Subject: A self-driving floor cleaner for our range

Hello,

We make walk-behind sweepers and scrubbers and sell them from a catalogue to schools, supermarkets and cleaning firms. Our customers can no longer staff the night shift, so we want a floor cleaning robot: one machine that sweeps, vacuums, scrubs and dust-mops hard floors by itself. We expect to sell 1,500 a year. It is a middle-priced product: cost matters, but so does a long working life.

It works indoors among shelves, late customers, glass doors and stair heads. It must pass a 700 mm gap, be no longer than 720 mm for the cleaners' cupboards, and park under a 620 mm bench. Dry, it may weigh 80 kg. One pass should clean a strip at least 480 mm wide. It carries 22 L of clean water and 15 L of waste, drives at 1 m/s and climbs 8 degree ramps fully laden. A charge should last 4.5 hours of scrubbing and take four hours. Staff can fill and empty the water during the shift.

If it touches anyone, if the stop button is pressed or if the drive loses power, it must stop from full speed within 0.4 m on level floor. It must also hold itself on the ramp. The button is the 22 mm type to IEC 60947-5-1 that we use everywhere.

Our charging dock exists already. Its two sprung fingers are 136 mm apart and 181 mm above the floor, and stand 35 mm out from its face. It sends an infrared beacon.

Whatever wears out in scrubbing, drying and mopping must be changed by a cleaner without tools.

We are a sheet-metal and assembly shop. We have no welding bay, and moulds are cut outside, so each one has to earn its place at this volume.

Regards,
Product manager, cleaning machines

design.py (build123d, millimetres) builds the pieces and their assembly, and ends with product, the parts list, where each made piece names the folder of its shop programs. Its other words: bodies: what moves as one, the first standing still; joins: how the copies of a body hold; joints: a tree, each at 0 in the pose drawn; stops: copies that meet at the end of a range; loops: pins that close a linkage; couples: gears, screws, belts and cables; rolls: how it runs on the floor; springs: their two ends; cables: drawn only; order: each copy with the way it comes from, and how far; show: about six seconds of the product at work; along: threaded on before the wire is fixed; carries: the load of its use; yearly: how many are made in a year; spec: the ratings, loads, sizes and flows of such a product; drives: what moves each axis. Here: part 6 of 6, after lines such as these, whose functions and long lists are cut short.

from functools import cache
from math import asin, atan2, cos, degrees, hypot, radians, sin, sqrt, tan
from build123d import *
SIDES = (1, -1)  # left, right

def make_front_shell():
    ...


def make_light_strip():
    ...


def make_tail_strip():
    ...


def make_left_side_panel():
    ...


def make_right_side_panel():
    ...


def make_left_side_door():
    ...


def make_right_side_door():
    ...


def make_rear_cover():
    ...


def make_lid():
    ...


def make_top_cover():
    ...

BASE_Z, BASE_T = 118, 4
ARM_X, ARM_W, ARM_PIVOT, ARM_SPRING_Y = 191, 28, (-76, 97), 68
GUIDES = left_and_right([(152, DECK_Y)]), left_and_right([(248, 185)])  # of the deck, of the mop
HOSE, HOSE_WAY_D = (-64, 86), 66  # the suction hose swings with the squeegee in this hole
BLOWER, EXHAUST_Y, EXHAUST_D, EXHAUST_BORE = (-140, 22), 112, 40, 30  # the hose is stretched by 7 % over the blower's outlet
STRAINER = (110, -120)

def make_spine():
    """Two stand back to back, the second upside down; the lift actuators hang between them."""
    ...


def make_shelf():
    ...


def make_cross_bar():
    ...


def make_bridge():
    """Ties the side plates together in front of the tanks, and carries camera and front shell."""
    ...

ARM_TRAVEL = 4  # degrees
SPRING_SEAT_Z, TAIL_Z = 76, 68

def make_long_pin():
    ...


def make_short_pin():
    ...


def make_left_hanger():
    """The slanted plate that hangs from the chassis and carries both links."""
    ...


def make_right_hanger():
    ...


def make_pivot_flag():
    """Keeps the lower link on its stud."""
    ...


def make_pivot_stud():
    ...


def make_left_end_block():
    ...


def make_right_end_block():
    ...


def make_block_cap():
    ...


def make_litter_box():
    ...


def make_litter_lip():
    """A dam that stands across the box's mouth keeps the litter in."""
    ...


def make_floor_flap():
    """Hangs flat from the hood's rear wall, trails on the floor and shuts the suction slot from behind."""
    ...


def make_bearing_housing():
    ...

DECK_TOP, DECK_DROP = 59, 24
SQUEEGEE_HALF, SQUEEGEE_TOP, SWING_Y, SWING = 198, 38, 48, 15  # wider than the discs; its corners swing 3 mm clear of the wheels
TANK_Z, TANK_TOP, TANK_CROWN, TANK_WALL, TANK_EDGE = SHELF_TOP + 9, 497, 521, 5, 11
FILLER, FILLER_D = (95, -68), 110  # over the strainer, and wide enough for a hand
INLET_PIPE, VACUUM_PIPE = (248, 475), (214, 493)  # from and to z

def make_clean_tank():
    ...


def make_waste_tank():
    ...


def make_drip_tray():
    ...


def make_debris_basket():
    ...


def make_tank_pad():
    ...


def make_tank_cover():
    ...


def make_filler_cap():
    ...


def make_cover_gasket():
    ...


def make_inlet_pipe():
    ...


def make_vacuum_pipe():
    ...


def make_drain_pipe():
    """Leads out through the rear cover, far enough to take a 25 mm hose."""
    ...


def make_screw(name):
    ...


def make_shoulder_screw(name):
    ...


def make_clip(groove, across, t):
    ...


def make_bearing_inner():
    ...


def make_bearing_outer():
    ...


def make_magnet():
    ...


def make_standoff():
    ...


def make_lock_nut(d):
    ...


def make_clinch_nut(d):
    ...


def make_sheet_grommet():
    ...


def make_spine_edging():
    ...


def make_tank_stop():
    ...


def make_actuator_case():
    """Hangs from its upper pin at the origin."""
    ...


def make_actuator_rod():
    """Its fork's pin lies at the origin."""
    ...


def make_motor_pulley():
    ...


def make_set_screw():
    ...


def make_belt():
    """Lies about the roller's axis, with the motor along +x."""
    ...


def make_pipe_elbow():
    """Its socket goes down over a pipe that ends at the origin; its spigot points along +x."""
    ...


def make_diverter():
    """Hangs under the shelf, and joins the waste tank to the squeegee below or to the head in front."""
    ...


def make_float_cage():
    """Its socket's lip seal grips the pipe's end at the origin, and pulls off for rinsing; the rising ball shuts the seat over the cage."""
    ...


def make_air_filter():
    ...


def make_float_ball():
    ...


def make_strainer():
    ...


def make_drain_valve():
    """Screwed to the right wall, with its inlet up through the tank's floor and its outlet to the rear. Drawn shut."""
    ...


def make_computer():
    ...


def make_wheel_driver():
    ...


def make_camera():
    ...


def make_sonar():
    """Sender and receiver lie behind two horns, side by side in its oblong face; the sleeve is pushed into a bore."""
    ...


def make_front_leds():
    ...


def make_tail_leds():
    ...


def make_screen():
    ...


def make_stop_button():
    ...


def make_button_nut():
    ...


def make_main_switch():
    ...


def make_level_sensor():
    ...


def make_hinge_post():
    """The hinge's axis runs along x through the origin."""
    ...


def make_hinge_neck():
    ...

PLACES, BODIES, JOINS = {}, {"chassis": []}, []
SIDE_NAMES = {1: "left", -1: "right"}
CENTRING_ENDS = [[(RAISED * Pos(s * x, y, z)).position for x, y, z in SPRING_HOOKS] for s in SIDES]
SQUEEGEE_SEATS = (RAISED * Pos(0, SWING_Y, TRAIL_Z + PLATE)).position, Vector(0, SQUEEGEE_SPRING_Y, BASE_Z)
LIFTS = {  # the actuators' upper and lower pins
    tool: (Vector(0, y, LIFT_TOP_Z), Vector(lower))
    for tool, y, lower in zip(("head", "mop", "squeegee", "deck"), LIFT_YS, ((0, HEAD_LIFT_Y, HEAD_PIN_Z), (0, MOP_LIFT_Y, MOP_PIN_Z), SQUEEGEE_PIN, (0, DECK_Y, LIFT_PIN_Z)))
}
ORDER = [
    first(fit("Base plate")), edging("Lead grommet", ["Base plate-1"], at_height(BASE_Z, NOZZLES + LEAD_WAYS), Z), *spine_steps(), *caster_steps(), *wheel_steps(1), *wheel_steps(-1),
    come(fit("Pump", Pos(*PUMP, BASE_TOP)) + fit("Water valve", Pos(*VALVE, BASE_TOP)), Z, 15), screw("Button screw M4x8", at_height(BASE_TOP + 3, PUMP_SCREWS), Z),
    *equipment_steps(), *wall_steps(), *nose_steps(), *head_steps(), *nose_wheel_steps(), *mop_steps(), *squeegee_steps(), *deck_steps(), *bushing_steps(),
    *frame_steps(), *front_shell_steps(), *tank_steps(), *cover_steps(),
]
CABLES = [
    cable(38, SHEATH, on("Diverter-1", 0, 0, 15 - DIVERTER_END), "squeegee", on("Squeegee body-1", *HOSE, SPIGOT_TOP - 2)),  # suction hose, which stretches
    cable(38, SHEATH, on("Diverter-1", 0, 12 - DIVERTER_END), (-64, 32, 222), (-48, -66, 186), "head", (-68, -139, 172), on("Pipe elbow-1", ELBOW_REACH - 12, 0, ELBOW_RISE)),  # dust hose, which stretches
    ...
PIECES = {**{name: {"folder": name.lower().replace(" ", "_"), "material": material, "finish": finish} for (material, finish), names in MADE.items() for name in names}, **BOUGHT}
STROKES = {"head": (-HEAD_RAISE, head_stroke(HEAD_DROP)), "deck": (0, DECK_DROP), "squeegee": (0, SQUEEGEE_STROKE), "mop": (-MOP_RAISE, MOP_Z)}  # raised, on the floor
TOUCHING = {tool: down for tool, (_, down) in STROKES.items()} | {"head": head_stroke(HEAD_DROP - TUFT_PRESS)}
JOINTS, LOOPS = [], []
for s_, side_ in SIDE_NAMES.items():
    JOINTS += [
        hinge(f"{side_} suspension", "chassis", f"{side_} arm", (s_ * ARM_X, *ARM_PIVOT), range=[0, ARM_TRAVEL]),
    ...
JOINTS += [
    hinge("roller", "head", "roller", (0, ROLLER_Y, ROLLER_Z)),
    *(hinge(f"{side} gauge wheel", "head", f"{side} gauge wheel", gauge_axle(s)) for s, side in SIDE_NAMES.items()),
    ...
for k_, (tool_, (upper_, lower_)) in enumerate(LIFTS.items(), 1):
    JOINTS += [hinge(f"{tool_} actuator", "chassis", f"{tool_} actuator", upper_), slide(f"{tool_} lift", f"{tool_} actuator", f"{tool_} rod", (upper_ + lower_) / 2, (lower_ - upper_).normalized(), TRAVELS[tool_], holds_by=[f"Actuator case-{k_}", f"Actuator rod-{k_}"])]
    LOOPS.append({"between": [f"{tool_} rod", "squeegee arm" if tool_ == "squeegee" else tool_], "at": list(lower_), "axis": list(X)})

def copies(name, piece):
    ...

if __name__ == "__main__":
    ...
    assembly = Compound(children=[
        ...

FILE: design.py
        *copies("Motor pulley", make_motor_pulley()),  # Motor pulley
        *copies("Set screw", make_set_screw()),  # Set screw
        *copies("Belt", make_belt()),  # Belt
        *copies("Standoff", make_standoff()),  # Standoff
        *copies("Floor flap", make_floor_flap()),  # Floor flap
        *copies("Pipe elbow", make_pipe_elbow()),  # Pipe elbow
        *copies("Bearing housing", make_bearing_housing()),  # Bearing housing
        *copies("Bearing outer", make_bearing_outer()),  # Bearing outer
        *copies("Bearing inner", make_bearing_inner()),  # Bearing inner
        *copies("Left end block", make_left_end_block()),  # Left end block
        *copies("Cap screw M4x25", make_screw("Cap screw M4x25")),  # Cap screw M4x25
        *copies("Block cap", make_block_cap()),  # Block cap
        *copies("Pivot stud", make_pivot_stud()),  # Pivot stud
        *copies("Pivot flag", make_pivot_flag()),  # Pivot flag
        *copies("Button screw M5x30", make_screw("Button screw M5x30")),  # Button screw M5x30
        *copies("Lock nut M5", make_lock_nut(5)),  # Lock nut M5
        *copies("Left hanger", make_left_hanger()),  # Left hanger
        *copies("Short shoulder screw", make_shoulder_screw("Short shoulder screw")),  # Short shoulder screw
        *copies("Long shoulder screw", make_shoulder_screw("Long shoulder screw")),  # Long shoulder screw
        *copies("Right end block", make_right_end_block()),  # Right end block
        *copies("Right hanger", make_right_hanger()),  # Right hanger
        *copies("Litter box", make_litter_box()),  # Litter box
        *copies("Magnet", make_magnet()),  # Magnet
        *copies("Litter lip", make_litter_lip()),  # Litter lip
        *copies("Spine", make_spine()),  # Spine
        *copies("Sheet grommet", make_sheet_grommet()),  # Sheet grommet
        *copies("Spine edging", make_spine_edging()),  # Spine edging
        *copies("Clinch nut M5", make_clinch_nut(5)),  # Clinch nut M5
        *copies("Actuator case", make_actuator_case()),  # Actuator case
        *copies("Actuator rod", make_actuator_rod()),  # Actuator rod
        *copies("Short pin", make_short_pin()),  # Short pin
        *copies("Clip 4", make_clip(4, 9, 0.7)),  # Clip 4
        *copies("Long pin", make_long_pin()),  # Long pin
        *copies("Shelf", make_shelf()),  # Shelf
        *copies("Diverter", make_diverter()),  # Diverter
        *copies("Drip tray", make_drip_tray()),  # Drip tray
        *copies("Tank stop", make_tank_stop()),  # Tank stop
        *copies("Tank pad", make_tank_pad()),  # Tank pad
        *copies("Computer", make_computer()),  # Computer
        *copies("Wheel driver", make_wheel_driver()),  # Wheel driver
        *copies("Bridge", make_bridge()),  # Bridge
        *copies("Camera", make_camera()),  # Camera
        *copies("Front shell", make_front_shell()),  # Front shell
        *copies("Light strip", make_light_strip()),  # Light strip
        *copies("Front LEDs", make_front_leds()),  # Front LEDs
        *copies("Sonar", make_sonar()),  # Sonar
        *copies("Clean tank", make_clean_tank()),  # Clean tank
        *copies("Strainer", make_strainer()),  # Strainer
        *copies("Level sensor", make_level_sensor()),  # Level sensor
        *copies("Filler cap", make_filler_cap()),  # Filler cap
        *copies("Waste tank", make_waste_tank()),  # Waste tank
        *copies("Inlet pipe", make_inlet_pipe()),  # Inlet pipe
        *copies("Vacuum pipe", make_vacuum_pipe()),  # Vacuum pipe
        *copies("Float cage", make_float_cage()),  # Float cage
        *copies("Float ball", make_float_ball()),  # Float ball
        *copies("Air filter", make_air_filter()),  # Air filter
        *copies("Debris basket", make_debris_basket()),  # Debris basket
        *copies("Drain valve", make_drain_valve()),  # Drain valve
        *copies("Drain pipe", make_drain_pipe()),  # Drain pipe
        *copies("Tank cover", make_tank_cover()),  # Tank cover
        *copies("Cover gasket", make_cover_gasket()),  # Cover gasket
        *copies("Rear cover", make_rear_cover()),  # Rear cover
        *copies("Tail strip", make_tail_strip()),  # Tail strip
        *copies("Tail LEDs", make_tail_leds()),  # Tail LEDs
        *copies("Main switch", make_main_switch()),  # Main switch
        *copies("Button nut", make_button_nut()),  # Button nut
        *copies("Cross bar", make_cross_bar()),  # Cross bar
        *copies("Left side panel", make_left_side_panel()),  # Left side panel
        *copies("Cap screw M4x8", make_screw("Cap screw M4x8")),  # Cap screw M4x8
        *copies("Left side door", make_left_side_door()),  # Left side door
        *copies("Right side panel", make_right_side_panel()),  # Right side panel
        *copies("Right side door", make_right_side_door()),  # Right side door
        *copies("Lid", make_lid()),  # Lid
        *copies("Hinge post", make_hinge_post()),  # Hinge post
        *copies("Hinge neck", make_hinge_neck()),  # Hinge neck
        *copies("Top cover", make_top_cover()),  # Top cover
        *copies("Screen", make_screen()),  # Screen
        *copies("Stop button", make_stop_button()),  # Stop button
    ])

product = {
    "name": "Commercial floor cleaning robot",
    "yearly": 1500,
    "pieces": PIECES,
    "bodies": BODIES,
    "joins": JOINS,
    "joints": JOINTS,
    "loops": LOOPS,
    "stops": [
        *({"joint": f"{side} suspension", "at": at, "between": [f"Wheel arm-{k}", "Base plate-1"]} for k, side in enumerate(SIDE_NAMES.values(), 1) for at in (0, ARM_TRAVEL)),
        *({"joint": "squeegee swing", "at": s * SWING, "between": ["Squeegee body-1", "Squeegee arm-1"]} for s in SIDES),
        {"joint": "lid", "at": 0, "between": ["Lid-1", "Front shell-1"]},
    ],
    "couples": [{"follows": "roller rotor", "drive": "roller", "between": ["Motor pulley-1", "Roller pulley-1"], "belt": "Belt-1"}],
    "springs": [
        *({"copy": f"Wheel spring-{k}", "from": [f"{side} arm", [s * ARM_X, ARM_SPRING_Y, SPRING_SEAT_Z]], "to": ["chassis", [s * ARM_X, ARM_SPRING_Y, BASE_Z]]} for k, (s, side) in enumerate(SIDE_NAMES.items(), 1)),
        *({"copy": f"Deck spring-{k}", "from": ["deck", [*at, DECK_TOP]], "to": ["chassis", [*at, BASE_Z]]} for k, at in enumerate(GUIDES[0], 1)),
        {"copy": "Squeegee spring-1", "from": ["squeegee arm", list(SQUEEGEE_SEATS[0])], "to": ["chassis", list(SQUEEGEE_SEATS[1])]},
        *({"copy": f"Centring spring-{k}", "from": ["squeegee arm", list(a)], "to": ["squeegee", list(b)]} for k, (a, b) in enumerate(CENTRING_ENDS, 1)),
    ],
    "drives": [
        *({"joint": f"{side} wheel", "by": [f"Hub stator-{k}", f"Hub rotor-{k}"], "rated": 5.5, "peak": 16, "speed": 1200, "brake": True} for k, side in enumerate(SIDE_NAMES.values(), 1)),
        *({"joint": f"{tool} lift", "by": [f"Actuator case-{k}", f"Actuator rod-{k}"], "rated": 200, "peak": 300, "speed": 10} for k, tool in enumerate(LIFTS, 1)),
        {"joint": "roller", "by": ["Roller motor-1", "Roller rotor-1"], "rated": 0.54, "peak": 1.5, "speed": 6000},
        *({"joint": f"{side} disc", "by": [f"Gearmotor-{k}", f"Gearmotor shaft-{k}"], "rated": 3, "peak": 8, "speed": 1020} for k, side in enumerate(SIDE_NAMES.values(), 1)),
    ],
    "rolls": {"along": [0, -1, 0], "wheels": [[f"{side} {wheel}", f"{tyre}-{k}"] for k, side in enumerate(SIDE_NAMES.values(), 1) for wheel, tyre in (("wheel", "Tyre"), ("caster wheel", "Caster wheel"))]},
    "carries": [{"on": ["Clean tank-1"], "newtons": 216}, {"on": ["Waste tank-1"], "newtons": 147}],
    "cables": CABLES,
    "order": ORDER,
    "show": [
        {"light": True, "move": {f"{tool} lift": round(down, 2) for tool, down in TOUCHING.items()}, "seconds": 1},
        {"move": {"roll": 700, "roller": 2160, "left disc": 720, "right disc": -720}, "seconds": 2.5, "steady": True},
        {"move": {f"{tool} lift": stroke[0] for tool, stroke in STROKES.items()}, "seconds": 1},
        {"move": {"lid": 85}, "seconds": 1.2},
        {"move": {"lid": 0, "mop lift": 0, "head lift": 0}, "seconds": 0.8},
    ],
    "spec": {
        "size": [580, 650, 550], "grams": 70000, "volts": 25.6, "watts": 280, "run_hours": 4.5,
        "flows": [
            {"of": "air", "bar": 0.12, "in": [*HOSE, INLET_PIPE[0] + 5], "out": [*BLOWER, VACUUM_PIPE[0] + 5], "bore": 10},
            {"of": "water", "bar": 0.02, "in": [*FILLER, TANK_CROWN - 30], "out": [*STRAINER, TANK_Z - 34], "bore": 5},
        ],
    },
}
